Subject: Bench thermal cycler for routine DNA labs

Hello,

We supply teaching and hospital labs and want our own fast 96-well thermal cycler. We expect to sell 3,000 a year for at least five years. Works cost has to stay under €1,200.

It takes 96 tubes of 0.2 ml at 9 mm pitch, or one standard plate of 127.76 x 85.48 mm. Vessel tops stand 6 to 12 mm above the surface that holds them. Samples cycle up to 95 °C and are held at 4 °C overnight, in rooms up to 30 °C. We want average ramps of 3.5 °C/s up and 3 °C/s down, measured with the wells empty, and all wells within 0.5 °C. Caps must stay hotter than the samples, ready within 5 minutes, and be pressed with 100 to 300 N, however much force the user applies. Gloved fingers must be able to lift a plate straight out.

Benches are crowded: at most 370 mm wide, 520 mm deep and 320 mm high when closed, and 12 kg, so that one person can carry it. The part that holds the samples gets contaminated, so lab staff must be able to exchange it in a minute without tools. No handle or control should need more than 40 N, and a cover must stay where it is left.

It runs on 100 to 240 V through our stock IEC C13 cords, drawing 1 kW at most. It must pass IEC 61010-1 and 61010-2-010. People wipe it with 70% ethanol, spill on it and work it with wet gloves. Methods arrive on a USB stick at the front, and results leave over the network.

Our contract factory has machining, sheet metal, casting, plastics, rubber, coating and electronics assembly, plus the usual catalogue suppliers.

Regards,
Product management

The designer's answer:

**What the ramp asks of the block**

Holding 4 °C in a 30 °C room rules out a plain heater with air cooling. A compressor would do it, but it needs a separate heater and eats into the 12 kg. I choose Peltier elements: six of 34 x 34 mm, 96 W each, in two rows of three under a 106 x 70 mm aluminium block.

Six elements turn 576 W of drive power into heat; what they also pump up from the sink I leave as a margin for losses. A block with only its wells would weigh about 242 g, or 218 J/K, and heat at 576 / 218 = 2.6 °C/s. That fails. So I drill 6 mm upright holes between the wells and 4.5 mm cross passages through them. The block comes down to about 145 g and 130 J/K, which gives 4.4 °C/s on the same count.

Silver would spread heat better. The same 54 cm³ would weigh 570 g and, at roughly a euro a gram, take nearly half the works cost, while storing as much heat per volume. The cost limit settles it: 6061 aluminium, milled.

For 0.5 °C between wells, each element has its own half bridge and its own thermistor. A seventh bridge holds their common end.

A drop of 40 °C puts 5.2 kJ from the block and up to 9.2 kJ of drive energy into the heat sink. The sink weighs 1.2 kg, so it would warm by about 13 °C even without air. It has 36 skived fins, 1.5 mm thick and 41.5 mm tall, which a 120 mm blower sweeps.

**Clamping ceramics that heat and cool**

Plain screws would lose their load as the stack settles. Four shoulder screws with disc springs give 920 N each through a retainer frame: 3,680 N over 6,936 mm² is 0.53 MPa, or about 0.5 MPa after the sponge gaskets take their share. The frame is glass-filled PPS, because it touches the block's flange at 100 °C. The lid's latch pulls on the steel module plate and leaves this clamp alone.

**Where the air and the mains go**

The 48 V, 750 W supply measures 100 x 237 x 41 mm. Laid flat behind the sample unit it makes the machine about 560 mm deep, over the 520 mm limit. On edge it fits at 500 mm, but covers about half the height of the fins' outlet. So it lies flat on the floor, partly under the sample unit.

A fan straight below the fins would need an open floor above the mains wiring, just where spills end up. I put the blower in front of the fins instead, on a shelf of a moulded bay whose floor is closed under the sample unit. Six vanes spread its jet over the 166 mm width of the fins, and air leaves at the rear.

**Exchanging the sample unit**

Block, sink and lid form one module that drops into the bay. Hand screws would need no tools, but would not draw a 15-way plug together squarely. A bar at the rear swings 36°, and two steel hooks on it pull the module 10.7 mm forward into its socket. Moving 40 N over 10.7 mm, with the hand travelling about 54 mm, takes 8 N on average. Spring leaves that snap the bar home raise the peak to an estimated 22 N.

**Pressing caps of different heights**

A lever alone could close the lid and press the caps. But its springs would have to take up the 6 mm between the shortest and the tallest vessels, and each height would get a different force. I separate the jobs.

The lever turns two cranks that push a latch slide 9.3 mm under a ramped brass strike. The cranks stop 4° past centre, so the springs hold the lever down. A knob then lowers the heated plate by up to 10 mm on a 1.75 mm pitch screw. Four springs of about 19 N/mm, preloaded by 1 mm, give 77 N at contact and 144 N half a turn later. A toothed clutch under the knob slips at about 0.5 N m. With scatter in friction I take 260 N on the block as the worst case.

That load puts about 125 N on the strike; I allow 135 N. About the knob axis this is 135 N x 70 mm = 9.4 N m in the 3 mm steel lid frame. Across the 82 mm left beside the screw hole it makes 77 MPa, a third of yield.

The heated plate is 6 mm aluminium with a 100 W foil. It stores about 172 J/K, so 20 to 105 °C takes about 146 s before losses.

The hinge is braked by disc springs, on each side two nested pairs set against each other: two sides x two faces x 700 N x 0.15 x 4 mm = 1.68 N m.

**Wet gloves**

A touch screen gives nothing to feel. I use 27 silicone keys over tactile switches, under one embossed polyester film, beside a 5.7 inch display.

**Making 15,000 of them**

Over five years every €10,000 of tooling costs €0.67 apiece, so the housing, bay, cover, lever and knob are injection moulded in PC-ABS V0 with draft and cored bosses. Openings in side walls need slides. The chassis has many repeated slots, so it is punched and bent from 1.2 mm galvanised steel. Module and pressure plates, yoke, arms, frame and latch are laser cut, and bent where needed, without dies of their own. Runners, hinge posts and strike are sawn from constant sections. Screw and nut are turned, gaskets die cut, rear feet and keys moulded in rubber. Supply, blower, display, elements, sockets, knob label, springs for clamp and hinge, and fasteners are bought.

**Order of assembly**

The clamped stack is built up on the module plate. The lid is built around its frame, hooked into the module cover with the strike, and screwed to the plate from below. The chassis is fitted with inlet, fuses, switch, supply and processor board, earth first on its stud under its own nut, then lowered into the tub. Bay, blower and driver board follow, then the module with its bar. The top shell, with display and keys, is plugged in and screwed from below.

**Check against the brief**

The model that follows doesn't yet have the stronger elements, the lever's catch and the hot-surface mark called for below. They must be in it before it is released.

- Size: met, about 330 x 460 x 279 mm over the knob, against 370 x 520 x 320 mm. Mass: met, about 10 kg against 12 kg.
- Vessels: met. The heated plate's face travels from 14 to 4 mm above the block; at 6 mm vessels 2 mm of travel remains for pressing.
- 4 to 95 °C: the block is rated 0 to 100 °C; the overnight hold in a 30 °C room is to be tested.
- Heating: about 4.4 °C/s against 3.5; to be tested.
- Cooling: missed. I estimate 2.5 °C/s against 3. More elements would need a larger supply and sink. Instead the six must be of a stronger type that draws 130 J/K x 3 °C/s = 390 W from the block, against 325 W now; their drive power, and whether supply and sink can bear it, has to be worked out.
- Wells within 0.5 °C: to be tested.
- Caps hotter than samples: 105 °C against 95 °C. Ready in 5 minutes: 146 s before losses. Both are to be tested.
- Cap force: to be tested, and missed if the lid is closed on taller vessels with the knob still down; the catch under hand force is to prevent that. I calculate 144 N at half a turn and 260 N at worst, but the clutch scatters, and the force passes 100 N only about a sixth of a turn after contact. A light hand can stop short of that, so a label on the lid, in front of the knob, says to turn until it clicks. Whether every click comes above 100 N belongs to the test.
- Lifting a plate: 8.6 mm free at the ends, 16 mm behind and 20 mm in front; to be tried with gloves.
- Exchange: no tools; the minute is to be tested.
- Hand force: 22 N at the bar, 16 N at the lid and 23 N at the knob's rim (0.5 N m / 21.5 mm), all estimates; to be tested. Missed if the lid is closed with the knob still down: the plate's springs can then ask 144 N x 64 mm / 157 mm = 59 N at the grip, and more on taller vessels, against 40 N, and the clutch can't limit the cap force. The lever needs a catch that frees it only once the knob is backed off, and keeps the knob there until the lever is down again; the model has none yet.
- Lid stays put: to be tested. With 350 N on the hinge's disc springs the brake would be 0.84 N m, which near closed barely exceeds the lid's weight moment. More friction makes opening heavier. But a lid that drops brings a 105 °C plate down on fingers, so the springs press with 700 N, which doubles the brake to 1.68 N m and adds about 5 N at the grip.
- Mains: met with the present elements, C14 inlet, 850 W against 1 kW, 8.5 A at 100 V behind 10 A fuses. With the stronger ones the draw has to be worked out again.
- IEC 61010: to be tested. Earth stud, V0 housing, a 125 °C fuse on the block and an 85 °C thermostat on the sink serve it. The open lid bares a 105 °C plate; a hot-surface mark beside it has still to be added to the model.
- Ethanol, spills and wet gloves: to be tested. The key film, kerbs at the hinge slots and the closed floor serve them.
- USB at the front and network at the rear: met.
- €1,200: not costed. The aluminium block, moulded housing, die-free sheet parts and bought supply serve it.

design.py (build123d, millimetres) builds the pieces and their assembly, and ends with product, the parts list, where each made piece names the folder of its shop programs. Its other words: bodies: what moves as one, the first standing still; joins: how the copies of a body hold; joints: a tree, each at 0 in the pose drawn; stops: copies that meet at the end of a range; loops: pins that close a linkage; couples: gears, screws, belts and cables; followers: pushed along until they touch; springs: their two ends; order: each copy with the way it comes from, and how far; show: about six seconds of the product at work; along: threaded on before the wire is fixed; bends: pressed aside as the other moves; limbs: a latch, tab or flap that bends as part of its piece; yearly: how many are made in a year; spec: the ratings, loads, sizes and flows of such a product; harnesses: wires and cables with their ends, holds and runs, cut to length. Part 1 of 3:

FILE: design.py
from functools import cache
from math import copysign, cos, radians, sin, tan

from build123d import *


ADD, CUT, KEEP = Mode.ADD, Mode.SUBTRACT, Mode.INTERSECT
SIDES, FAR = (1, -1), 320


def pairs(x, *ys):
    """Places on both sides of the middle plane."""
    return [(s * x, y) for y in ys for s in SIDES]


def slope(degrees):
    return tan(radians(degrees))


WALL, SKIN, STEEL = 3, 2.5, 2  # large shells, small shells, sheet of the mechanisms

# Housing
HALF, NOSE, REAR, FLOOR, SEAM, DECK = 159, -229, 230, 11, 122, 187
CHIN_TOP, CHIN_RAKE, CHIN_VEE, NOSE_VEE = (0, -224, 89), 38, 7.5, 5
SEAM_LINE = [(-FAR, 37), (-215, 97), (-175, 97), (-130, SEAM), (FAR, SEAM)]
BAND_UPPER, BAND_LOWER = [(250, 135), (-120, 147), (-192, 97), (-245, 91)], [(290, 104), (-28, 105), (-165, -4)]
BAND_LIP = [(138.5, 17), (154, 120)]
INTAKE_EDGE = [(13, 17), (138, 17), (150, 96.5), (13, 89)]
GRILLE, SLAT_PITCH, FRONT_USB = (20, 26), 7.5, (135, -211.5, 89)
SHELL_SCREWS, PILLAR_TOP = pairs(131, -85, 110), 166
BAND_SCREWS = [(155.3, y, 115) for y in (-55, 60, 180)] + [(151.2, -120, 70)]
FOOT_AT, FRONT_FEET = (130, 182), pairs(105, -95)
WINDOW_HALF, WINDOW_Z, PANEL_Y = 125, (26, 86), 220

# Fascia, in its own plane
FASCIA_RAKE = 36
FASCIA = Plane(Pos(0, -120, 179) * Rot(FASCIA_RAKE, 0, 0))
SCREEN_AT, SCREEN, LAMP_AT = (-47.5, -56.5), (120, 90), (135, -106)
KEY_BOARD_Z, KEY_PITCH, CURSOR, ARROW_STEP, SOFT_Y = -10.5, 16, (114.5, -48.5), 15, -112
FILM, EMBOSS, FILM_WINDOW = 0.28, 0.8, (122, 92, 2)
SCREEN_SEAL = ((127, 98, 1), (121, 91, 1), 1.5)
SIDE_KEYS = [(-122, -25 - 21.5 * k, 14) for k in range(4)]
SOFT_KEYS = [(SCREEN_AT[0] + 30 * (k - 1.5), SOFT_Y, 11) for k in range(4)]
NUMBER_KEYS = [(40 + KEY_PITCH * i, -24 - KEY_PITCH * k, 12) for k in range(4) for i in range(3)]
NUMBER_KEYS += [(93, -72, 12), (*CURSOR, 12), (133.5, -17, 18)]
ARROWS = [Pos(*CURSOR) * Rot(0, 0, 90 * k) * Pos(ARROW_STEP, 0) for k in range(4)]
ARROW_KEYS = [(a.position.X, a.position.Y, 10) for a in ARROWS]
KEY_SCREWS = [(-138, -14), (-138, -100), (24, -14), (24, -108), (98, -16), (70, -88), (128, -88)]
MAT_POSTS = [(-122, -36), (-122, -79), (-77.5, SOFT_Y), (-17.5, SOFT_Y), (48, -32), (64, -64), (132, -70), (115, -14)]

# Chassis and what it carries
CHASSIS_Z, CHASSIS_T, CHASSIS_FRONT, CHASSIS_HALF, LEG_X = 22, 1.2, -133, 118, 92
CHASSIS_TOP = CHASSIS_Z + CHASSIS_T
CHASSIS_SCREWS, CHASSIS_RESTS = pairs(106, -55, 150), pairs(106, -126, 212)
SUPPLY, SUPPLY_AT, SUPPLY_HOLES = (100, 237, 41), (-38, -8), pairs(35, -90, 90)
PCB, SPACER = 1.6, 45
CPU_BOARD, CPU_SCREWS = (-98, 38, 118, 218), [(x, y) for x in (-92, 32) for y in (124, 194)]
CPU_Z = CHASSIS_TOP + SPACER
SIGNAL_TIES, MAINS_TIE = [(50, y) for y in (75, 0, -110)], (50, 155)

# Rear panel: x and z
SWITCH_AT, INLET_AT, FUSES_AT, EARTH_AT = (102, 70), (72.5, 61), (85.5, 33.5), (89.5, 73)
EARTH_LUGS, LUG_T = (CHASSIS_T, 6.5), 0.8  # how far each lies inside the panel's face
INLET_SCREWS = [(INLET_AT[0], INLET_AT[1] + s * 20) for s in SIDES]
NET_X, USB_B_X, USB_A_X, SERIAL_AT = 15, -4, (-39.5, -58), (-75, 78)
# The sockets stand on their board
PANEL_WINDOWS = [(*SWITCH_AT, 13, 19.4), (*INLET_AT, 20, 27.6), (NET_X, 76.8, 16.6, 14.4),
                 (USB_B_X, 75.3, 12.6, 11.6), *[(x, 77.8, 15, 16.4) for x in USB_A_X], (31.5, 83, 11, 3), (-90.5, 83, 11, 3)]
USB_A = (12.5, 5.1), (11, 1.8)  # mouth and tongue of a USB A socket
SLOT_W, SLOT_PITCH = 3, 5.9
SLOT_ROWS = [(-116.5, 35, 12, 30), (-113.5, 52, 17, 29), (42.5, 71.5, 17, 3), (-110.5, 71.5, 17, 2),
             (104.5, 35, 12, 3), (113.5, 52, 17, 2), (113.5, 71.5, 17, 1)]  # first x, z, length, count

# Bay and lock
BAY_HALF, BAY_FRONT, BAY_Z, SILL_Z, BAY_NOTCH = 116.5, -28, 100, 92.5, (208, 155)
BAY_SEAL = (2 * BAY_HALF - 3, 4, 1)
SILL_SCREWS, SHELF_SCREWS, SHELF_TIE = [(x, 210) for x in (-105, 0, 105)], pairs(105, -122), (110, -64)
BLOWER_AT, BLOWER_HOLES = (-22, -92), [(-52, 50), (52, -52)]
VANES = [((7, -26), (16.5, 2)), ((21.5, -26), (47, 2)), ((38, -23.5), (83, 2))]  # from the blower to the fins
BOARD_Z, PLUG_WAYS, PLUG_PITCH, PLUG_Y, SOCKET_Y = 154, 15, 5.08, -17, -44
PLUG_W = PLUG_WAYS * PLUG_PITCH + 4
PLUG_PINS = [(PLUG_PITCH * (k - (PLUG_WAYS - 1) / 2), 0) for k in range(PLUG_WAYS)]
DRIVER_BOARD, DRIVER_SCREWS = (-104, 104, -116, -32), pairs(97, -104, -48)
LOCK_PIVOT, LOCK_BORE, LOCK_SWING, FORK_X = (158, 120), 7.3, 36, 112
LOCK_REACH, LOCK_RISE, HOOK_LEAN = 38, 18, 20  # locked pin from the pivot; the hook's face ends 5 degrees from dead centre
LOCK_PIN = (LOCK_PIVOT[0] + LOCK_REACH, LOCK_PIVOT[1] + LOCK_RISE)
HOOK_R = LOCK_REACH * cos(radians(HOOK_LEAN)) + LOCK_RISE * sin(radians(HOOK_LEAN))
LOCK_STROKE = HOOK_R / cos(radians(LOCK_SWING - HOOK_LEAN)) + LOCK_RISE * slope(LOCK_SWING - HOOK_LEAN) - LOCK_REACH
TOE_X, TOE_W, TOE_Y, TOE_LEAD = 70, 20, -35, (1, 20)  # toes of the module plate in the bay's front wall
STRAP_Z, LEAF_T, BAR_SCREWS = 164, 0.8, pairs(96, 216)
BAR_EDGE = [(-FAR, 151), (-91.5, 151), (-91, 162.5), (91, 162.5), (91.5, 151), (FAR, 151)]
DETENT_X, DETENT_NOSE = 93, (201.8, 132.4)

# Module
AXIS_Y, WELL_PITCH, WELL_MOUTH, WELL_DEPTH, WELL_CONE = 63, 9, 5.6, 10, 17  # wells for 0.2 ml PCR tubes, SBS pitch
FIN_TIP, FIN_ROOT, SINK_TOP, FINS, FIN_T, FIN_PITCH = 101.5, 143, 148, 36, 1.5, 4.7
SINK = ((FINS - 1) * FIN_PITCH + FIN_T, 116)
PEDESTAL, PELTIER_Z, PELTIER, PELTIER_PITCH = (106, 69), 156.5, (34, 34, 4), (36, 35)
BLOCK_Z = PELTIER_Z + PELTIER[2]
BLOCK, FLANGE, LIGHTENING_D, BLOCK_FLOOR = (106, 70, 13.5), (111, 75, 3.5), 6, 2
PASSAGE_D, PASSAGE_Z, WELL_TIP = 4.5, 6, 3
GROOVE_W, GROOVE_DEPTH, SENSOR_SLOT = 2, 1, (18, 34.3, 3, 0.8)  # slot: from y, to y, width, depth
WELLS = [(WELL_PITCH * (i - 5.5), WELL_PITCH * (k - 3.5)) for k in range(8) for i in range(12)]
LIGHTENING = [(WELL_PITCH * i, WELL_PITCH * k) for k in range(-3, 4) for i in range(-5, 6) if i or k]
ZONES = [PELTIER_PITCH[0] * k for k in (-1, 0, 1)]
LEAD_X, PAD_Y, VESSEL, SBS = 12, 42, 11, (127.76, 85.48)
FUSE_X, FUSE_SPAN, THERMOSTAT_AT, SINK_SENSOR_AT = 18, 5, (0, -40), (36, -40)
PLATE_T, RETAINER_Z, GASKET, GASKET_SEAT = 2.5, 158.4, ((136, 112, 10), (120, 96, 2), 4), 3.2
TROUGH_Z, TROUGH_TOP, FOAM, CLAMP_L = 162.8, 182.5, 3, 25
# Half the trough: a bay under the latch, and finger bays beside and behind an SBS plate
TROUGH = [(38.5, -72), (38.5, -65), (66.5, -65), (66.5, -22), (72.5, -22), (72.5, 22), (66.5, 22), (66.5, 49), (16, 49), (16, 59)]
OPENING = [(66.5, -63), *TROUGH[3:]]
PLATE_TOP = SINK_TOP + PLATE_T
SINK_SCREWS, CLAMP_SCREWS = pairs(16 * FIN_PITCH, -20, 20), pairs(16 * FIN_PITCH, -42, 42)
MODULE_SCREWS, COVER_SCREWS, MODULE_TIE = pairs(60, -16) + pairs(30, 144), pairs(103, -10, 95), (8, 162)
RUNNER_X, RUNNER_L, RUNNER_HOLES = 86, 178, [(7.5, -55), (7.5, 55)]
RUNNER = [(0, 0), (11, 0), (11, 4), (3.5, 4), (3.5, 43), (11, 43), (11, SINK_TOP - BAY_Z), (0, SINK_TOP - BAY_Z)]
RUNNER_Y = BAY_FRONT + RUNNER_L / 2
STRIKE_Z, STRIKE_L, STRIKE_POSTS = 185.5, 104, pairs(47, -10)
STRIKE = [(-14.5, 0), (-6, 0), (0, 2.5), (0, 4.5), (-14.5, 4.5)]  # its ramp draws the lid down; it fills the hood
HUMP_Z, HINGE, POST_X, POST_L, POST_HOLES, POST_SEAT = 205, (127, 203), 54, 22, (-5.5, 5.5), 1.8

# Lid
LID, LID_Y, LID_Z, SHOULDER, CROWN, LID_SWING = (147, 120), 61, 188, 226, 260, 103.5
LID_EDGE = [(-FAR, LID_Z), (116, LID_Z), (117.5, 209), (FAR, 209)]
LEVER_PIVOT, LEVER_R, LEVER_SWING, CRANK, PAST_CENTRE, ARM_X = (68, 242), 14.5, 90, 10, 4, 56
CRANK_PIN = (LEVER_PIVOT[0] - CRANK * cos(radians(PAST_CENTRE)), LEVER_PIVOT[1] - CRANK * sin(radians(PAST_CENTRE)))
LATCH_STROKE = CRANK * (cos(radians(PAST_CENTRE)) - sin(radians(PAST_CENTRE)))
LEVER_Z, GRIP_SCREWS = LEVER_PIVOT[1] - LEVER_R, pairs(64, -13, -4)
LEVER_EDGE, CHEEK = [(-87, LEVER_Z + 32), (-33, LEVER_Z)], (70.2, -16)
FRAME_Z, FRAME_T, FRAME_HALF, EAR_X, LATCH_HALF = 218, 3, 69, 51.5, 47
TONGUE_HALF, TONGUE_TIP, LATCH_FRONT = 36, -7.3, 6.3
ANCHORS, ANCHOR_L = [(LATCH_HALF - STEEL, 31.5), (EAR_X - FRAME_T, 89)], 10  # of the latch springs, on latch and frame
FRAME_TOP, LID_TIE, HEATER_LEADS = FRAME_Z + FRAME_T, (-8, 104), (36, 36)
LID_SCREW, LID_SEAT, LATCH_GUIDES, BEZEL_SCREWS = (107, 213), 72.5, pairs(26, 42), pairs(58.5, -52, 50)
HEATED, HEATED_R, HEATED_Z, RIM, RIM_DEPTH = (132, 90, 6), 5.5, 188, 1, 1.5  # the rim goes over the whole SBS footprint
SCREW_WELL = (17, 3.8)  # takes the lead screw's end when the plate floats up
CARRIER_Z, CARRIER_T, STROKE, LEAD = 207, 3, 10, 1.75
SPRINGS, GUIDE_PINS, NUT_SCREWS = pairs(38, -22, 22), pairs(26, 12), pairs(12.5, 0)
COLLAR_Z, CLIP_Z, CLIP_T, CLUTCH_Z, TEETH, TOOTH_H = 214.4, (196.1, 221.2, 255), 0.9, 243, 6, 2
SCREW_ENDS, THREAD_Z, FLAT_Z, NUT_H = (194.8, 257.7), 197, 223, 3.8
STOP_Z, STOP_T, STOP_R, STOP_D, DOGS, DOG_SEAT = 223.7, 3, 23, 7.1, pairs(14.5, 0), 3.98
PLATE_SPRING = dict(wire=1.4, outer=9, active_coils=4, free_length=14, fitted_length=13)
CLUTCH_SPRING = dict(wire=1.5, outer=16, active_coils=3, free_length=21, fitted_length=13.3)
LATCH_SPRING = dict(wire=1.2, outer=8, active_coils=21, free_length=37.5, fitted_length=52)
KNOB_Z, KNOB_TURN = 260.5, -30
KNOB_SEAT = CLUTCH_Z + 4 - KNOB_Z

# Connectors: where pin 1 stands on its board, and the net of each pin
DC_TERMINAL, DRIVER_PLUG, FAN_PLUG, LID_PLUG, KEYPAD_PLUG = (-97, -62), (98, -74), (76, -107), (-28, 125), (88, -108)
CPU_PLUGS = [(16, 123), (-16, 123), (-30, 123)]
MODULE_WAYS = "+48V LID OUT0 OUT1 OUT2 MID OUT3 OUT4 OUT5 +12V SAFE +3V3 GND SDA SCL"
LINK_WAYS, KEYPAD_WAYS = "+5V GND TX RX", "+5V GND SCK MOSI MISO LCD RESET SCL SDA"
FRONT_USB_WAYS, LID_WAYS, FAN_WAYS = "VBUS FRONT_N FRONT_P GND", "HEAT LID T6 GND", "FAN_48V FAN TACHO"


# Features that many pieces share. Each works on the part that is being built.

def outline(points):
    """A polygon; a third number rounds that corner."""
    with BuildSketch() as s:
        Polygon(*[p[:2] for p in points], align=None)
        for u, v, r in (p for p in points if len(p) == 3):
            fillet(s.vertices().sort_by_distance((u, v, 0))[0], r)
    return s.sketch


def across(axis, at):
    return {"X": Plane.YZ.offset(at), "Y": Plane.XZ.offset(-at), "Z": Plane.XY.offset(at)}[axis]


def prism(axis, start, end, shape, mode=ADD):
    """A sketch or list of corners, extruded along an axis."""
    face = across(axis, start) * (outline(shape) if isinstance(shape, list) else shape)
    return extrude(face, end - start, dir=getattr(Axis, axis).direction, mode=mode)


def pad(size, z0, z1, at=(0, 0), r=0, draft=0, mode=ADD, axis="Z"):
    """A rectangle with corner radius r, from z0 to z1, narrowing by its draft."""
    def ring(less):
        corner = (max(r - less, 0.3),) if r else ()
        return outline([(at[0] + i * (size[0] / 2 - less), at[1] + k * (size[1] / 2 - less), *corner)
                        for i, k in ((-1, -1), (1, -1), (1, 1), (-1, 1))])
    if not draft:
        return prism(axis, z0, z1, ring(0), mode)
    return loft([across(axis, z0) * ring(0), across(axis, z1) * ring(abs(z1 - z0) * slope(draft))], ruled=True, mode=mode)


def turned(profile, places=((0, 0),), mode=ADD, axis="Z"):
    """A profile of radii and heights, revolved at each place."""
    way = -1 if axis == "Y" else 1
    solid = revolve(Plane.XZ * outline([(r, way * z, *rest) for r, z, *rest in profile]), Axis.Z, mode=Mode.PRIVATE)
    add([across(axis, 0) * Pos(u, v) * solid for u, v in places], mode=mode)


def pins(d, z0, z1, places=((0, 0),), draft=0, mode=ADD, axis="Z"):
    turned([(0, z0), (d / 2, z0), (d / 2 - abs(z1 - z0) * slope(draft), z1), (0, z1)], places, mode, axis)


def holes(d, z0, z1, places=((0, 0),), draft=0, axis="Z"):
    pins(d, z0, z1, places, draft, CUT, axis)


def strip(axis, start, end, middle, t=STEEL, r=None):
    """Bent sheet along a middle line, with inside radius r."""
    ways, corners = [(Vector(b) - Vector(a)).normalized() for a, b in zip(middle, middle[1:])], []
    for s in SIDES:
        for point, a, b in list(zip(middle, ways[:1] + ways, ways + ways[-1:]))[::s]:
            u, v, _ = Vector(point) + (a + b).cross(Vector(0, 0, s * t / 2)) / (1 + a.dot(b))
            corners.append((u, v) if a is b else (u, v, (r or t) + t * (s * a.cross(b).Z > 0)))
    prism(axis, start, end, corners)


def bosses(screw, mouth, places, form, wall):
    """Cored bosses for thread-forming screws, hanging from the roof of a shell."""
    for d, draft, inset, mode in ((2 * screw, -0.8, wall / 2, ADD), (0.83 * screw, 0.6, wall - 0.3, CUT)):
        with BuildPart() as b:
            pins(d, mouth, mouth + 40, places, draft)
            add(form(inset), mode=KEEP)
        add(b.part, mode=mode)


def both_sides():
    split(bisect_by=Plane.YZ)
    mirror(about=Plane.YZ)


def beside(line, z):
    """The area between a line and the height z."""
    return [*line, (line[-1][0], z), (line[0][0], z)]


def on_axis(places):
    return [(x, AXIS_Y + y) for x, y in places]


def edges_at(part, *points):
    return [min(part.edges(), key=lambda e: e.distance_to(p)) for p in points]


# Housing

def chin():
    return Plane(CHIN_TOP, z_dir=(slope(CHIN_VEE), -1, -slope(CHIN_RAKE)))


@cache
def tub_form(inset=0):
    low, rear = FLOOR + inset, REAR - inset
    with BuildPart() as p:
        with BuildSketch(Plane.XZ):
            with BuildLine():
                flank = ThreePointArc((143 - inset, 0), (154 - inset, 60), (HALF - inset, SEAM + 2))
                Polyline(flank @ 1, (0, SEAM + 2), (0, 0), flank @ 0)
            make_face()
        extrude(amount=FAR, both=True)
        prism("X", 0, FAR, [(-FAR, low), (rear - 2, low), (rear, SEAM + 3), (-FAR, SEAM + 3)], KEEP)
        split(bisect_by=chin().offset(-inset), keep=Keep.BOTTOM)
        fillet(edges_at(p, (70, -155, low)), 28 - inset)
        fillet(edges_at(p, (154, rear, 60)), 9 - inset)
        fillet(edges_at(p, (145, 0, low)), 4.5 - inset)
        pad((100 + 2 * inset, 200 + 2 * inset), 20 + inset, 0, (189, 235), draft=-1, mode=CUT)  # seat of the foot
        mirror(about=Plane.YZ)
    return p.part


@cache
def tunnel(grow=0, depth=40):
    """The passage of the right intake, to a depth behind the chin."""
    def mouth(y, g):
        corners = [(32 - g, 37 - g), (132.5 + g, 39.5 - g), (141 + g, 79 + g), (32 - g, 73.5 + g)]
        return across("Y", y) * outline([(*c, 3 + grow) for c in corners])
    with BuildPart() as p:
        loft([mouth(-270, grow + 3), mouth(-100, grow)], ruled=True)
        split(bisect_by=chin().offset(-depth))
    return p.part


@cache
def front_openings():
    with BuildPart() as p:
        add(tunnel(2.3, 8))
        mirror(about=Plane.YZ)
        pad((15.4, 14), -190, -270, (FRONT_USB[0], FRONT_USB[2] - 3.2), draft=-1, axis="Y")
    return p.part


@cache
def rear_window():
    with BuildPart() as p:
        pad((2 * WINDOW_HALF, WINDOW_Z[1] - WINDOW_Z[0]), PANEL_Y - 1, 270, (0, sum(WINDOW_Z) / 2), draft=-2, axis="Y")
    return p.part


@cache
def tub_wells():
    """What is cored from below: the screw pillars and the window's sill."""
    with BuildPart() as p:
        pins(11.5, PILLAR_TOP - WALL, 0, SHELL_SCREWS, -0.6)
        pad((2 * WINDOW_HALF, 2.4), WINDOW_Z[0] - WALL, 0, (0, PANEL_Y + 3.8), draft=-1)
    return p.part


def bay_opening():
    return pad((2 * BAY_HALF - 0.6, FAR - 1.6), SILL_Z - 0.5, FAR, (0, BAY_FRONT + FAR / 2), draft=-0.55, mode=CUT)


def band_holes():
    with BuildPart() as p:
        for x, *place in BAND_SCREWS:
            pins(6.3, x - 0.5, 200, [place], axis="X")
    return p.part


def make_tub():
    with BuildPart() as p:
        add(tub_form())
        add(tub_form(WALL), mode=CUT)
        pad((2 * WINDOW_HALF + 7, 7.5), FLOOR + 2, WINDOW_Z[1] + WALL, (0, PANEL_Y + 3.75), draft=0.55)  # window frame
        with BuildPart():  # strip between the intakes
            add(tub_form(-1.4))
            add(tub_form(1), mode=CUT)
            pad((25, 54), 100, 0, (0, -193.5), draft=0.6, mode=KEEP)
        prism("X", -FAR, FAR, beside(SEAM_LINE, FAR), CUT)
        bay_opening()
        pins(16.5, PILLAR_TOP, FLOOR + 1, SHELL_SCREWS, -0.6)
        turned([(4.4, PILLAR_TOP), (6.4, PILLAR_TOP), (6.3, PILLAR_TOP + 3), (4.9, PILLAR_TOP + 3)], SHELL_SCREWS)  # pilots for the top shell
        holes(4.6, PILLAR_TOP - 5, PILLAR_TOP, SHELL_SCREWS)
        pins(8.4, CHASSIS_Z, FLOOR + 1, CHASSIS_SCREWS, -1)
        holes(3.3, CHASSIS_Z, FLOOR + 2, CHASSIS_SCREWS, 0.5)
        pins(3.5, CHASSIS_Z, FLOOR + 1, CHASSIS_RESTS, -1)
        for x, y, z in BAND_SCREWS:
            for place in pairs(x + 0.9, y):
                pad((2, 11), z - 11, z + 5.5, place, draft=0.55)
        for opening in (tub_wells(), front_openings(), rear_window(), band_holes(), band_holes().mirror(Plane.YZ)):
            add(opening, mode=CUT)
    return p.part


@cache
def top_form(inset=0):
    deck = DECK - inset
    with BuildPart() as p:
        with BuildSketch(Plane.YZ):
            with BuildLine():
                fall = TangentArc((60, deck), (240, deck - 6), tangent=(1, 0))
                Polyline(fall @ 1, (240, 75), (-250, 75), (-250, deck), fall @ 0)
            make_face()
        extrude(amount=FAR)
        for face in (FASCIA, Plane((HALF, 0, SEAM), z_dir=(1, 0, slope(3))), Plane((0, REAR, SEAM), z_dir=(0, 1, slope(2))),
                     Plane((0, NOSE, 90), z_dir=(slope(NOSE_VEE), -1, slope(1)))):
            split(bisect_by=face.offset(-inset), keep=Keep.BOTTOM)
        fillet(edges_at(p, (70, -109, deck)), 20 - inset)
        fillet(edges_at(p, (HALF, REAR, 130), (HALF, -215, 90)), 9 - inset)
        fillet(edges_at(p, (155, 0, deck)), 5 - inset)
        mirror(about=Plane.YZ)
    return p.part


def fascia_corners(grow=0, top=0.9, bottom=0):
    x, y, r = 149 + grow, -113 - grow - bottom, max(5 + grow, 1)
    return [(-x, grow + top, r), (-x, y, r), (0, y - 16, 100), (x, y, r), (x, grow + top, r)]


def fascia_outline(*margins):
    return outline(fascia_corners(*margins))


def make_top_shell():
    with BuildPart() as p:
        add(top_form())
        add(top_form(WALL), mode=CUT)
        with BuildPart(mode=CUT):
            prism("X", -FAR, FAR, beside(SEAM_LINE, 0))
            pad((24, 20), 84, 100, (0, NOSE), draft=-2, mode=CUT)  # tab over the middle strip
        pad((2 * BAY_HALF + 6, 19), 181, BAY_NOTCH[1] + 0.3, (0, BAY_NOTCH[0] + 9.5), draft=1)  # fills the notches in the bay's walls
        bay_opening()
        pad((2 * BAY_HALF, 2), DECK - 2, 178, (0, BAY_FRONT - 2.3), draft=0.6)  # carries the bay seal
        with BuildPart():  # upright lands behind the bands
            for place in pairs(HALF - 1.1, 48):
                pad((2, 336), SEAM + 1, 150, place, draft=0.55)
            prism("X", -FAR, FAR, beside([(y, z - 4) for y, z in BAND_UPPER], 0), KEEP)
        extrude(FASCIA.offset(-2) * fascia_outline(2, 0, -1), 3.7, dir=(0, 0, -1))  # ledge for the fascia
        loft([FASCIA.offset(-SKIN) * fascia_outline(0.3, -1), FASCIA.offset(SKIN) * fascia_outline(0.5, 2.8)], mode=CUT)
        extrude(FASCIA * fascia_outline(-4.5, 1.3, 2.3), 9, dir=(0, 0, -1), mode=CUT)
        bosses(4.2, PILLAR_TOP, SHELL_SCREWS, top_form, WALL)
    return p.part


@cache
def housing_form(inset=0):
    with BuildPart() as p:
        for form, z in ((tub_form, 0), (top_form, FAR)):
            with BuildPart():
                add(form(inset))
                prism("X", 100, FAR, beside(SEAM_LINE, z), KEEP)
    return p.part


@cache
def band_form(inset=0):
    with BuildLine() as upper:
        FilletPolyline(*BAND_UPPER, radius=55)
    with BuildLine() as lower:
        FilletPolyline(*BAND_LOWER, radius=100)

    def section(t):
        (y1, z1, _), (y0, z0, _) = upper.wire() @ t, lower.wire() @ t
        up, inward = Vector(0, y1 - y0, z1 - z0).normalized(), Vector(-40, 0, 0)
        a = Vector(HALF + 1.2 + 1.5 * t ** 4 - inset, y1, z1) - up * inset
        b = Vector(HALF + 1.2 - (SEAM - z0) ** 2 / 900 - inset, y0, z0) + up * inset
        back = Wire.make_polygon([b, b + inward - up, a + inward + up, a], close=False)
        return Face(Wire([Edge.make_three_point_arc(a, (a + b) / 2 + (4.6 + 1.8 * t ** 2, 0, 0), b), *back.edges()]))
    proud = SKIN - 1.6 * inset
    with BuildPart() as p:
        loft([section(k / 28) for k in range(29)])
        split(bisect_by=chin().offset(proud), keep=Keep.BOTTOM)
        split(bisect_by=Plane((150, REAR + proud, 0), z_dir=(slope(1), 1, 0)), keep=Keep.BOTTOM)
        fillet(edges_at(p, (166, REAR, 120), (164, -182, 55)), 9 - inset)
    return p.part


def shell_way(grow=0):
    """The room through which the top shell lifts off."""
    with BuildPart() as p:
        x, y = HALF + 0.08 + grow, REAR + 0.08 + grow
        prism("Z", 0, FAR, [(100, -215), (x + 1.3, -215), (x + 1.3, SEAM_LINE[2][0]), (x, SEAM_LINE[3][0]), (x, y, 9), (100, y)])
        prism("X", 0, FAR, beside([(u, z - 0.3) for u, z in SEAM_LINE], FAR), KEEP)
    return p.part


@cache
def make_right_band():
    with BuildPart() as p:
        add(band_form())
        with BuildPart(mode=CUT):  # seam of the corner cap
            with BuildSketch(across("X", 140)):
                with BuildLine():
                    ThreePointArc((-172, 102), (-140, 68), (-124, 34))
                trace(line_width=1.2)
            extrude(amount=40, dir=(1, 0, 0))
            add(band_form(0.6), mode=CUT)
        add(band_form(2.2), mode=CUT)
        add(housing_form(), mode=CUT)
        add(shell_way(), mode=CUT)
        for d, draft, inset, mode in ((6, -0.6, 1.1, ADD), (2.5, 0.6, 1.4, CUT)):  # bosses that pass through the tub's wall
            with BuildPart(mode=mode):
                for x, *place in BAND_SCREWS:
                    pins(d, x + 0.2, HALF + 10, [place], draft, axis="X")
                add(band_form(inset), mode=KEEP)
        prism("Z", 0, FAR, [(0, 0), (135, 0), (135, 200), (152, 200), (152, REAR + 0.02), (135, REAR + 0.25), (135, FAR), (0, FAR)], CUT)
        prism("Y", -FAR, 0, [(0, 0), (FAR, 0), (FAR, 21), *BAND_LIP, (0, 120)], CUT)
    return p.part


def make_left_band():
    return make_right_band().mirror(Plane.YZ)


@cache
def intake():
    with BuildPart() as p:
        add(tub_form(-2.3))
        prism("Y", -FAR, 0, INTAKE_EDGE, KEEP)
        add(tub_form(), mode=CUT)
        with BuildPart():
            add(tunnel(2, GRILLE[1]))
            split(bisect_by=chin().offset(1), keep=Keep.BOTTOM)
        add(tunnel(), mode=CUT)
        with BuildPart():  # grille
            with BuildSketch(across("Y", -100)):
                with Locations((85.5, 60)), GridLocations(SLAT_PITCH, 0, 13, 1):
                    Rectangle(3.8, 60)
            extrude(amount=110, taper=0.7)
            add(tunnel(1, GRILLE[1]), mode=KEEP)
            split(bisect_by=chin().offset(-GRILLE[0]), keep=Keep.BOTTOM)
    return p.part


def make_left_intake():
    return intake().mirror(Plane.YZ)


def make_right_intake():
    with BuildPart() as p:
        add(intake())
        with BuildPart():  # collar that holds the socket out where a plug's body clears the chin
            pad((18.4, 10.8), -198, FRONT_USB[1] + 1.5, FRONT_USB[::2], 2, 1, axis="Y")
            add(tub_form(-1), mode=CUT)
        pad((14.7, 7.02), -200, -230, FRONT_USB[::2], draft=-0.55, mode=CUT, axis="Y")
    return p.part


def make_rear_foot():
    with BuildPart() as p:
        prism("Y", -46.5, 46.5, [(-16, 0, 2), (14, 0, 2), (17, 19.8), (9.2, 19.8), (9.2, FLOOR), (-17, FLOOR)])
        pad((35, 93), 20, 0, r=5, draft=3, mode=KEEP)
        for y in (-33, -11, 11, 33):
            pad((14, 17), FLOOR, 5, (-4, y), 2, 2, CUT)
    return p.part


# Fascia and keys

def arrows(radius):
    with BuildSketch() as s:
        with Locations(*ARROWS):
            RegularPolygon(radius, 3)
        fillet(s.vertices(), 0.8)
    return s.sketch


def make_fascia():
    with BuildPart() as p:
        loft([across("Z", -SKIN) * fascia_outline(0, -1), fascia_outline(0.1)])
        pad(SCREEN, -SKIN, 0, SCREEN_AT, 1, -10, CUT)
        for x, y, d in SIDE_KEYS + SOFT_KEYS + NUMBER_KEYS:
            holes(d + 0.6, -SKIN, 0, [(x, y)])
        prism("Z", -SKIN, 0, arrows(5.4), CUT)
        holes(4.2, -SKIN, 0, [LAMP_AT])
        pins(6, KEY_BOARD_Z, -SKIN, KEY_SCREWS, -1)
        holes(2.3, KEY_BOARD_Z, -1.9, KEY_SCREWS)
        pins(2.2, KEY_BOARD_Z + 1, -SKIN, MAT_POSTS, -1)
    return p.part


@cache
def pillows():
    with BuildPart() as p:
        for x, y, d in SIDE_KEYS + SOFT_KEYS + NUMBER_KEYS:
            turned([(0, 0), (d / 2 + 0.6, 0), (d / 2 - 0.1, EMBOSS), (0, EMBOSS)], [(x, y)])
        for foot, top in zip(arrows(6.3).faces(), arrows(4.9).faces()):
            loft([foot, Pos(0, 0, EMBOSS) * top])
    return p.part


def make_overlay():
    """Embossed polyester film that seals the keys and the lamp."""
    with BuildPart() as p:
        prism("Z", 0, FILM, fascia_corners())
        add(Pos(0, 0, FILM) * pillows())
        add(pillows(), mode=CUT)
        pad(FILM_WINDOW, 0, FILM, SCREEN_AT, FILM_WINDOW[2], mode=CUT)
    return p.part


def foam_frame(outer, inner, thickness):
    with BuildPart() as p:
        pad(outer, 0, thickness, r=outer[2])
        pad(inner, 0, thickness, r=inner[2], mode=CUT)
    return p.part


def make_screen_seal():
    return foam_frame(*SCREEN_SEAL)


def key_mat(keys, size, at, cursor=()):
    """Keys on thin conical webs, under the overlay's pillows, each 0.3 over a switch 2.5 high"""
    top = EMBOSS - KEY_BOARD_Z
    with BuildPart() as p:
        pad(size, 0, 1.2, at, 3)
        for x, y, d, high in [(*k, top) for k in keys] + [(*k, 5) for k in cursor]:
            r = d / 2
            turned([(0, 1), (r + 1.2, 1), (r, 3), (r, high, 0.7), (0, high)], [(x, y)])
            turned([(0, 0), (r + 1, 0), (r - 0.6, 2.8), (0, 2.8)], [(x, y)], CUT)
        if cursor:
            prism("Z", 5, top, arrows(4.8))
            holes(7, 0, 2, KEY_SCREWS)
    return p.part


def make_side_keys():
    return key_mat(SIDE_KEYS, (19, 85), (-122, -57))


def make_soft_keys():
    return key_mat(SOFT_KEYS, (108, 16), (SCREEN_AT[0], SOFT_Y))


def make_number_keys():
    return key_mat(NUMBER_KEYS, (114, 76), (88, -43.5), ARROW_KEYS)


def make_keypad_board():
    with BuildPart() as p:
        prism("Z", 0, PCB, [(-146, -5), (-146, -112), (-120, -121), (120, -121), (146, -112), (146, -5)])
        holes(3.2, 0, PCB, KEY_SCREWS)
    return p.part


# Chassis, boards and bay

def make_chassis():
    t = CHASSIS_T
    z, rear, front, shelf = CHASSIS_Z + t / 2, PANEL_Y - t / 2, CHASSIS_FRONT + t / 2, BAY_Z - WALL
    with BuildPart() as p:
        strip("X", -WINDOW_HALF - 3, WINDOW_HALF + 3, [(200, z), (rear, z), (rear, SILL_Z - t / 2), (202, SILL_Z - t / 2)], t)
        prism("X", -CHASSIS_HALF, CHASSIS_HALF, beside([(front + 5, CHASSIS_Z), (200, CHASSIS_Z)], CHASSIS_TOP))
        for s in SIDES:  # legs under the bay
            strip("X", s * LEG_X, s * CHASSIS_HALF, [(0, z), (front, z), (front, shelf - t / 2), (front + 18, shelf - t / 2)], t)
        for places, top in ((SILL_SCREWS, SILL_Z), (SHELF_SCREWS, shelf)):  # for clinch nuts
            holes(5.4, top, top - t, places)
        holes(4.5, CHASSIS_Z, CHASSIS_TOP, CHASSIS_SCREWS + [(SUPPLY_AT[0] + x, SUPPLY_AT[1] + y) for x, y in SUPPLY_HOLES])
        holes(3.4, CHASSIS_Z, CHASSIS_TOP, CPU_SCREWS)
        for s in SIDES:  # bridges for cable ties
            holes(4.5, CHASSIS_Z, CHASSIS_TOP, [(x + 4 * s, y) for x, y in SIGNAL_TIES] + [(MAINS_TIE[0], MAINS_TIE[1] + 4 * s)])
        with BuildSketch(across("Y", PANEL_Y)):
            for x, height, length, count in SLOT_ROWS:
                with Locations([(x + SLOT_PITCH * k, height) for k in range(count)]):
                    SlotOverall(length, SLOT_W, rotation=90)
            for x, height, wide, high in PANEL_WINDOWS:
                with Locations((x, height)):
                    Rectangle(wide, high)
            for d, places in ((4.2, INLET_SCREWS), (4, [EARTH_AT]), (9.1, [(FUSES_AT[0] + s * 6, FUSES_AT[1]) for s in SIDES]), (12.5, [SERIAL_AT])):
                with Locations(places):
                    Circle(d / 2)
        extrude(amount=3, mode=CUT)
    return p.part


def board(x0, x1, y0, y1, screws):
    with BuildPart() as p:
        pad((x1 - x0, y1 - y0), 0, PCB, ((x0 + x1) / 2, (y0 + y1) / 2), 2)
        holes(3.2, 0, PCB, screws)
    return p.part


def make_processor_board():
    legs = [(NET_X, 5.7, 10, 3.2), (NET_X, 7.7, 13, 1.6), (USB_B_X, 6, 9.3, 2.3)] + [(x, 6.6, y, 2.3) for x in USB_A_X for y in (9.4, 15)]
    with BuildPart() as p:
        add(board(*CPU_BOARD, CPU_SCREWS))
        for x, half, back, d in legs:  # of the sockets
            holes(d, 0, PCB, [(x + s * half, PANEL_Y - back) for s in SIDES])
    return p.part


def make_driver_board():
    with BuildPart() as p:
        add(board(*DRIVER_BOARD, DRIVER_SCREWS))
        prism("Z", 0, PCB, [(0, -33), (45, -33), (45, DRIVER_BOARD[3]), (42, DRIVER_BOARD[3], 1), (42, BAY_FRONT - 0.7), (0, BAY_FRONT - 0.7)])  # rests on the bay's wall
        both_sides()
    return p.part


def air_window():
    return pad((72, 26), BAY_FRONT + 1, -190, (0, BAY_Z + 16), draft=-0.6, mode=CUT, axis="Y")


def vane(line, t):
    with BuildSketch() as s:
        SlotCenterPoint(line @ 0.5, line @ 1, t)
    return s.sketch


def toe_slots():
    return [pad((TOE_W + 2, 4), BAY_FRONT + 1, -190, place, draft=-0.6, mode=CUT, axis="Y") for place in pairs(TOE_X, PLATE_TOP - 1.8)]


def make_bay():
    under, (y, z) = BAY_Z - WALL, DETENT_NOSE
    stop = BAY_FRONT + RUNNER_L + LOCK_STROKE
    with BuildPart() as p:
        pad((2 * BAY_HALF + 7, 256.5), under, 177.5, (0, BAY_FRONT + 124.75), draft=0.55)
        pad((2 * BAY_HALF, FAR), BAY_Z, 180, (0, BAY_FRONT + FAR / 2), draft=-0.55, mode=CUT)
        pad((2 * BAY_HALF, 126), under, BAY_Z, (0, BAY_FRONT - 64))  # shelf for the blower
        prism("X", 0, BAY_HALF - 0.5, [(222, BAY_Z), (222, under), (227, under), (227.2, SILL_Z), (REAR - 0.5, SILL_Z), (REAR - 0.7, BAY_Z)])
        prism("Y", BAY_FRONT - 1, 150, [(97.3, BAY_Z), (99.8, BAY_Z), (99.5, BAY_Z + 3), (98, BAY_Z + 3)])  # guide rail
        with BuildPart():  # gusset that carries the module's weight to the chassis leg
            prism("X", 0, FAR, beside([(CHASSIS_FRONT, BAY_Z + 8), (BAY_FRONT - 1, BAY_Z + 35)], BAY_Z))
            pad((2.8, 104), BAY_Z, BAY_Z + 35, (BAY_HALF - 1.5, CHASSIS_FRONT + 52), draft=0.6, mode=KEEP)
        with BuildPart():  # rib that stops the module and carries the detent's nose
            prism("X", 0, FAR, [(stop, BAY_Z), (y - 1, BAY_Z), (y - 0.5, z + 2), (stop + 0.3, 112)])
            pad((3.6, 100), BAY_Z, z + 5, (DETENT_X + 1.5, y), draft=0.8, mode=KEEP)
        pins(5, DETENT_X, DETENT_X + 3, [DETENT_NOSE], axis="X")
        for ends in VANES:  # they spread the blower's jet over all the fins
            line = Edge.make_line(*ends)
            loft([across("Z", BAY_Z + high) * vane(line, t) for high, t in ((0, 2.2), (38, 1.4))])
        holes(LOCK_BORE, BAY_HALF - 1, FAR, [LOCK_PIVOT], axis="X")
        both_sides()
        air_window()
        toe_slots()
        pad((FAR, 40), BAY_NOTCH[1], 180, (0, BAY_NOTCH[0] + 20), draft=-1, mode=CUT)
        pad((PLUG_W + 6, 12), BOARD_Z, 180, (0, BAY_FRONT), draft=-2, mode=CUT)  # socket
        pins(14, under, SILL_Z, SILL_SCREWS, 2)
        holes(9.5, BAY_Z, SILL_Z + 3, SILL_SCREWS, 2)
        holes(4.5, SILL_Z, BAY_Z, SILL_SCREWS + SHELF_SCREWS + pairs(SHELF_TIE[0], SHELF_TIE[1] - 4, SHELF_TIE[1] + 4))
        holes(90, under, BAY_Z, [BLOWER_AT])
        holes(4.5, under, BAY_Z, [(BLOWER_AT[0] + u, BLOWER_AT[1] + v) for u, v in BLOWER_HOLES])
        turned([(0, under), (9.5, under), (7, BOARD_Z - 9), (3.2, BOARD_Z - 7), (3.1, BOARD_Z), (0, BOARD_Z)], DRIVER_SCREWS)
        holes(14, under, BOARD_Z - 11, DRIVER_SCREWS, 3)
        holes(2.4, BOARD_Z, BOARD_Z - 11, DRIVER_SCREWS, 0.6)
    return p.part


def make_bay_seal():
    """Closes the joint over the module's plug"""
    with BuildPart() as p:
        pad(BAY_SEAL, 0, FOAM, r=BAY_SEAL[2])
    return p.part


# Module lock

@cache
def bar_form(inset=0):
    with BuildPart() as p:
        prism("X", -FAR, FAR, [(203 + inset, 140), (REAR - inset, 140), (REAR - 0.7 - inset, 174 - inset / 2, 4 - inset),
                               (222 - inset / 2, 180 - inset, 4 - inset), (203.7 + inset, 181 - inset, 3 - inset)])
        pad((2 * (BAY_HALF - 0.4 - inset), 60), 140, 190, (0, 216), draft=0.6, mode=KEEP)
    return p.part


def bar_mouth():
    return pad((2 * FORK_X + 1, 16), STRAP_Z + 3, 140, (0, 202), draft=-0.6, mode=CUT)


def bar_bevel():
    """Along the edge that the fingers pull."""
    x, z = BAR_EDGE[3]
    return prism("X", -x, x, [(REAR - 2, z), (REAR + 1, z), (REAR + 1, z + 4.5)], CUT)


def make_lock_bar():
    with BuildPart() as p:
        add(bar_form())
        add(bar_form(SKIN), mode=CUT)
        prism("Y", 0, FAR, beside(BAR_EDGE, 0), CUT)
        bar_mouth()
        bar_bevel()
        bosses(4.2, STRAP_Z + STEEL, BAR_SCREWS, bar_form, SKIN)
    return p.part


def make_lock_yoke():
    x, z, mouth, heel = FORK_X - STEEL / 2, STRAP_Z + STEEL / 2, LOCK_REACH + LOCK_STROKE, BAY_Z - LOCK_PIVOT[1]
    with BuildPart() as p:
        strip("Y", 208, 224, [(0, z), (x, z), (x, 156)])
        with BuildSketch(across("X", FORK_X - STEEL)):
            add(outline([(203, 137), (212, 137), (224, 150, 4), (224, 157), (208, 157), (208, 149, 3), (203, 147)]))
            with Locations(Pos(*LOCK_PIVOT) * Rot(0, 0, LOCK_SWING)):  # as it stands on the bay's floor, its hook open upward
                add(outline([(-8, -7, 6), (30, heel), (58, heel), (58, LOCK_RISE + 2, 2), (mouth + 2.9, LOCK_RISE + 2), (mouth - 1, LOCK_RISE - 1),
                             (mouth - 6, LOCK_RISE + 4), (37, LOCK_RISE + 4, 2), (28, 3, 6), (-8, 9, 6)]))
                Circle(2, mode=CUT)
            with Locations(Pos(*LOCK_PIN) * Rot(0, 0, HOOK_LEAN) * Pos(0, 17.5)):
                SlotOverall(40, 4.5, rotation=90, mode=CUT)
        extrude(amount=STEEL)
        both_sides()
        holes(4.5, STRAP_Z, STRAP_Z + STEEL, BAR_SCREWS)
    return p.part


def make_lock_leaf():
    z = STRAP_Z - LEAF_T / 2
    with BuildPart() as p:
        strip("X", -7.5, 7.5, [(223, z), (205, z), (202, 136), (206, 132.4)], LEAF_T, 4 * LEAF_T)
        holes(4.5, z - 1, z + 1, [(0, BAR_SCREWS[0][1])])
    return p.part


# Reaction module

def make_heat_sink():
    with BuildPart() as p:
        pad(SINK, FIN_ROOT, SINK_TOP)
        pad(GASKET[0], SINK_TOP, SINK_TOP + GASKET_SEAT, r=GASKET[0][2])
        pad(PEDESTAL, SINK_TOP, PELTIER_Z)
        with BuildSketch(across("Z", FIN_TIP)):
            with GridLocations(FIN_PITCH, 0, FINS, 1):
                Rectangle(FIN_T, SINK[1])
        extrude(amount=FIN_ROOT - FIN_TIP)
        holes(3, SINK_TOP, FIN_ROOT, SINK_SCREWS + CLAMP_SCREWS)
    return p.part


def make_block():
    top, tip, cone = BLOCK[2], WELL_TIP / 2, (WELL_MOUTH - WELL_TIP) / 2 / slope(WELL_CONE / 2)
    start, end, wide, deep = SENSOR_SLOT
    with BuildPart() as p:
        pad(FLANGE, 0, FLANGE[2], r=6)
        pad((FAR, FAR), (FLANGE[2] - GROOVE_W) / 2, (FLANGE[2] + GROOVE_W) / 2, mode=CUT)
        pad([v - 2 * GROOVE_DEPTH for v in FLANGE], 0, FLANGE[2], r=6 - GROOVE_DEPTH)
        pad(BLOCK, FLANGE[2], top, r=3.5)
        turned([(0, top), (WELL_MOUTH / 2, top), (tip, top - cone), (tip, top - WELL_DEPTH - 0.45), (0, top - WELL_DEPTH - 1)], WELLS, CUT)
        holes(LIGHTENING_D, BLOCK_FLOOR, top, LIGHTENING)
        columns, rows = ([(u, PASSAGE_Z) for u in sorted(set(values))] for values in zip(*LIGHTENING))  # cross passages between the wells
        holes(PASSAGE_D, -FAR, FAR, columns, axis="Y")
        for s in SIDES:  # the long ones stop a pitch from the middle, at a drill's reach
            holes(PASSAGE_D, s * WELL_PITCH, s * FAR, rows, axis="X")
        with BuildSketch():
            with GridLocations(PELTIER_PITCH[0], start + end, 3, 2):
                SlotCenterToCenter(end - start, wide, rotation=90)
        extrude(amount=deep, mode=CUT)
    return p.part


def trough(grow, half=TROUGH, r=2):
    return [(s * (x + grow), y + copysign(grow, y), r) for s in SIDES for x, y in half[::s]]


def make_retainer():
    lip = BLOCK_Z + FLANGE[2]
    with BuildPart() as p:
        loft([across("Z", z) * outline(trough(grow)) for z, grow in ((RETAINER_Z, 3.3), (TROUGH_TOP, 3))], ruled=True)
        pad([v + 2 for v in GASKET[0]], RETAINER_Z, TROUGH_Z, r=6, draft=1)
        for x, y in CLAMP_SCREWS:  # lugs between gussets
            pad((14, 15.5), RETAINER_Z, TROUGH_Z, (x, y), draft=1)
            for s in SIDES:
                loft([across("Z", z) * Pos(x - copysign(7.5 - long / 2, x), y + 6.5 * s) * outline([(-long / 2, -t), (long / 2, -t), (long / 2, t), (-long / 2, t)])
                      for z, long, t in ((TROUGH_Z, 14, 1.1), (TROUGH_TOP - 3, 2.6, 0.9))])
        loft([across("Z", z) * outline(trough(grow)) for z, grow in ((TROUGH_Z, 0), (TROUGH_TOP, 0.3))], ruled=True, mode=CUT)
        pad((FLANGE[0] + 5.4, FLANGE[1] + 5.4), TROUGH_Z, lip + 2.5, r=8.7, draft=1)
        pad((FLANGE[0] + 0.4, FLANGE[1] + 0.4), RETAINER_Z, lip, r=6.2, mode=CUT)
        pad((FLANGE[0] + 1.8, FLANGE[1] + 1.8), RETAINER_Z, BLOCK_Z + 0.5, r=6.9, draft=20, mode=CUT)  # lead-in for the O-ring
        pad((BLOCK[0] + 1, BLOCK[1] + 1), lip, lip + 2.5, r=4, mode=CUT)
        holes(4.3, RETAINER_Z, TROUGH_Z, CLAMP_SCREWS)
    return p.part


def rim_seal_outline():
    return trough(3.5, OPENING, 1) + trough(0.5, OPENING, 1)[::-1]


def make_rim_seal():
    """Between the trough's rim and the cover, squeezed by a third."""
    with BuildPart() as p:
        prism("Z", 0, FOAM, rim_seal_outline())
    return p.part


def make_gasket():
    return foam_frame(*GASKET)


def make_module_board():
    with BuildPart() as p:
        prism("Z", 0, PCB, [(0, -22), (94, -22, 2), (94, 120, 2), (38, 120, 1), (38, 150, 2), (20, 150, 2), (20, 120, 1), (0, 120)])
        pad((10.5, 10.5), 0, PCB, STRIKE_POSTS[0], 3, mode=CUT)
        both_sides()
        pad((PEDESTAL[0] + 3, PEDESTAL[1] + 4), 0, PCB, (0, AXIS_Y), 1.5, mode=CUT)
        holes(3.2, 0, PCB, MODULE_SCREWS)
        holes(4.3, 0, PCB, on_axis(CLAMP_SCREWS))
    return p.part

def make_module_plate(bevelled=True):
    t, z = PLATE_T, SINK_TOP + PLATE_T / 2
    ear = FORK_X - STEEL - 1.5 - t / 2
    with BuildPart() as p:
        prism("Z", SINK_TOP, PLATE_TOP, [(0, -26), (112, -26, 3), (112, 122, 3), (101, 122), (101, 176), (0, 176)])
        pad((TOE_W, 20), SINK_TOP, PLATE_TOP, (TOE_X, TOE_Y + 10), 3)
        strip("Y", 164, 188, [(90, z), (ear, z), (ear, 144)], t)
        prism("X", ear - t / 2, ear + t / 2, [(164, 144), (164, 138), (180, 131), (LOCK_PIN[0] + 6, 131, 4), (LOCK_PIN[0] + 6, 144, 4)])
        strip("X", 0, 86, [(170, z), (190, z), (190, 166)], t)
        holes(4.2, 100, FAR, [LOCK_PIN], axis="X")
        holes(3.4, SINK_TOP, PLATE_TOP, [(RUNNER_X + x, RUNNER_Y + y) for x, y in RUNNER_HOLES] + on_axis(SINK_SCREWS))
        holes(4.5, SINK_TOP, PLATE_TOP, [(POST_X + x, HINGE[0]) for x in POST_HOLES] + COVER_SCREWS + STRIKE_POSTS + on_axis(CLAMP_SCREWS))
        holes(4.2, SINK_TOP, PLATE_TOP, MODULE_SCREWS)
        both_sides()
        pad((138, 114), SINK_TOP, PLATE_TOP, (0, AXIS_Y), 11, mode=CUT)
        holes(4.5, SINK_TOP, PLATE_TOP, [(MODULE_TIE[0], MODULE_TIE[1] + 4 * s) for s in SIDES])
        if bevelled:  # lead-in of the toes
            high, angle = TOE_LEAD
            prism("X", -FAR, FAR, [(TOE_Y, PLATE_TOP - high), (TOE_Y + high / slope(angle), PLATE_TOP), (TOE_Y, PLATE_TOP)], CUT)
    return p.part


def make_runner():
    with BuildPart() as p:
        prism("Y", -RUNNER_L / 2, RUNNER_L / 2, RUNNER)
        holes(3, 40, 60, RUNNER_HOLES)
    return p.part


def make_strike():
    with BuildPart() as p:
        prism("X", -STRIKE_L / 2, STRIKE_L / 2, STRIKE)
        holes(4, 0, 5, STRIKE_POSTS)
    return p.part


def make_hinge_post():
    high = HINGE[1] - PLATE_TOP
    with BuildPart() as p:
        pad((POST_L, 10), -high, 0)
        pins(10, -POST_L / 2, POST_L / 2, axis="X")
        holes(4, POST_L / 2, POST_L / 2 - 12, axis="X")
        holes(5.1, POST_L / 2, POST_L / 2 - POST_SEAT, axis="X")
        holes(4, -high, 12 - high, [(x, 0) for x in POST_HOLES])
    return p.part


@cache
def cover_form(inset=0):
    i, half, deck, top = inset, BAY_HALF - 0.7 - inset, DECK - inset, HUMP_Z - inset
    with BuildPart() as p:
        prism("X", -FAR, FAR, [(BAY_FRONT + 0.3 + i, 140), (201 - i, 140), (200.3 - i, 182 - i / 4), (190 - 0.7 * i, top, 5 - i),
                               (128 + i / 2, top, 8 - i), (107 + i / 2, deck, 8 + i), (BAY_FRONT + 0.8 + i, deck)])
        prism("Y", -FAR, FAR, [(-half, 140), (half, 140), (half - 0.5, DECK + 0.5 - i / 4), (106.5 - 0.6 * i, top + 1),
                               (0.6 * i - 106.5, top + 1), (0.5 - half, DECK + 0.5 - i / 4)], KEEP)
        if not inset:
            fillet(edges_at(p, (107, 160, top), (-107, 160, top)), 3)
        pad((150 + 2 * i, 40 + 2 * i), deck, 215, (0, 104), 2 + i, -5, CUT)  # pocket for the lid
        loft([across("Z", deck - 1) * Pos(0, -13) * outline([(-62 + i, -13 + i), (62 - i, -13 + i), (62 - i, 13.2), (-62 + i, 13.2)]),
              across("Z", deck + 5.7) * Pos(0, -13) * outline([(-56 + i, -4 + i), (56 - i, -4 + i), (56 - i, 13), (-56 + i, 13)])], ruled=True)  # hood over the strike
    return p.part


@cache
def cover_notches():
    with BuildPart() as p:
        pad((FAR, 2 * FAR), 100, PLATE_TOP + 0.3)
        pad((PLUG_W + 4, 12), BOARD_Z + 13, 140, (0, BAY_FRONT), draft=-2)
        pad((FAR, 40), 167, 140, (0, 212), draft=-2)
    return p.part


def cable_slot():
    """Its sill is 10 above the deck."""
    return pad((30, 18), DECK + 10, 210, (0, HINGE[0] + 4), 2, -1, CUT)


def make_module_cover():
    with BuildPart() as p:
        add(cover_form())
        add(cover_form(SKIN), mode=CUT)
        add(cover_notches(), mode=CUT)
        prism("Z", 180, 200, Pos(0, AXIS_Y) * outline(trough(0.5, OPENING)), CUT)
        for x, y in pairs(POST_X + 4.3, HINGE[0]):  # hinge slots, behind kerbs that keep spills on the deck
            pad((36.2, 6), DECK - 1, DECK + 5, (x, y - 4.8), draft=1)
            pad((32.6, 20), 180, 210, (x, y + 4), 1, -0.55, CUT)
        cable_slot()
        for place in pairs(66, 149):  # props under the open lid's stop
            for size in ((12, 1.4), (1.4, 12)):
                pad(size, PLATE_TOP, HUMP_Z - 2, place, draft=-0.55)
        bosses(4.2, PLATE_TOP, COVER_SCREWS, cover_form, SKIN)
        holes(5.2, PLATE_TOP, PLATE_TOP + 19, COVER_SCREWS, 1)
        holes(3.65, PLATE_TOP + 19, PLATE_TOP + 32, COVER_SCREWS, 0.6)
    return p.part


# Lid

@cache
def dome(inset=0):
    """The crowned top that the lid and its lever share."""
    with BuildPart() as p:
        with BuildSketch(Plane.YZ):
            with BuildLine():
                arc = CenterArc((LEVER_PIVOT[0], CROWN - 235), 235 - inset, 70, 55)
                Polyline(arc @ 1, ((arc @ 1).X, 170), ((arc @ 0).X, 170), arc @ 0)
            make_face()
        axis = Axis((0, 0, CROWN - 550), (0, 1, 0))
        revolve(axis=axis, revolution_arc=24)
    return p.part.rotate(axis, -12)


@cache
def lid_form(inset=0):
    with BuildPart() as p:
        pad([v - 2 * inset for v in LID], LID_Z - 2, SHOULDER - inset, (0, LID_Y), 5 - inset, 1.5)
        fillet(p.edges().group_by(Axis.Z)[-1], 3 - inset)
        with BuildPart() as tower:
            pad((110 - 2 * inset, 78 - 2 * inset), 215, 270, (0, 60.5), 6 - inset, 1)
            add(dome(inset), mode=KEEP)
            fillet(tower.faces().sort_by(Axis.Z)[-1].edges(), 3 - inset)
    return p.part


@cache
def lid_holes():
    """Through the right wall: lever pivot, crank pin's arc and shell screw."""
    with BuildPart() as p:
        pins(8.4, 50, 120, [LEVER_PIVOT], axis="X")
        pins(4.4, FRAME_HALF - 1, 120, [LID_SCREW], axis="X")
        pins(11.4, LID_SEAT, 120, [LID_SCREW], axis="X")
        pins(2.5, LID[0] / 2 - 1.2, 120, [(13, LID_Z + 4)], axis="X")
        with BuildSketch(across("X", 50)):
            with BuildLine(mode=Mode.PRIVATE):
                arc = CenterArc(LEVER_PIVOT, CRANK, 180 + PAST_CENTRE - LEVER_SWING + 1.7, LEVER_SWING)
            SlotArc(arc, 5.6)
        extrude(amount=70, dir=(1, 0, 0))
    return p.part
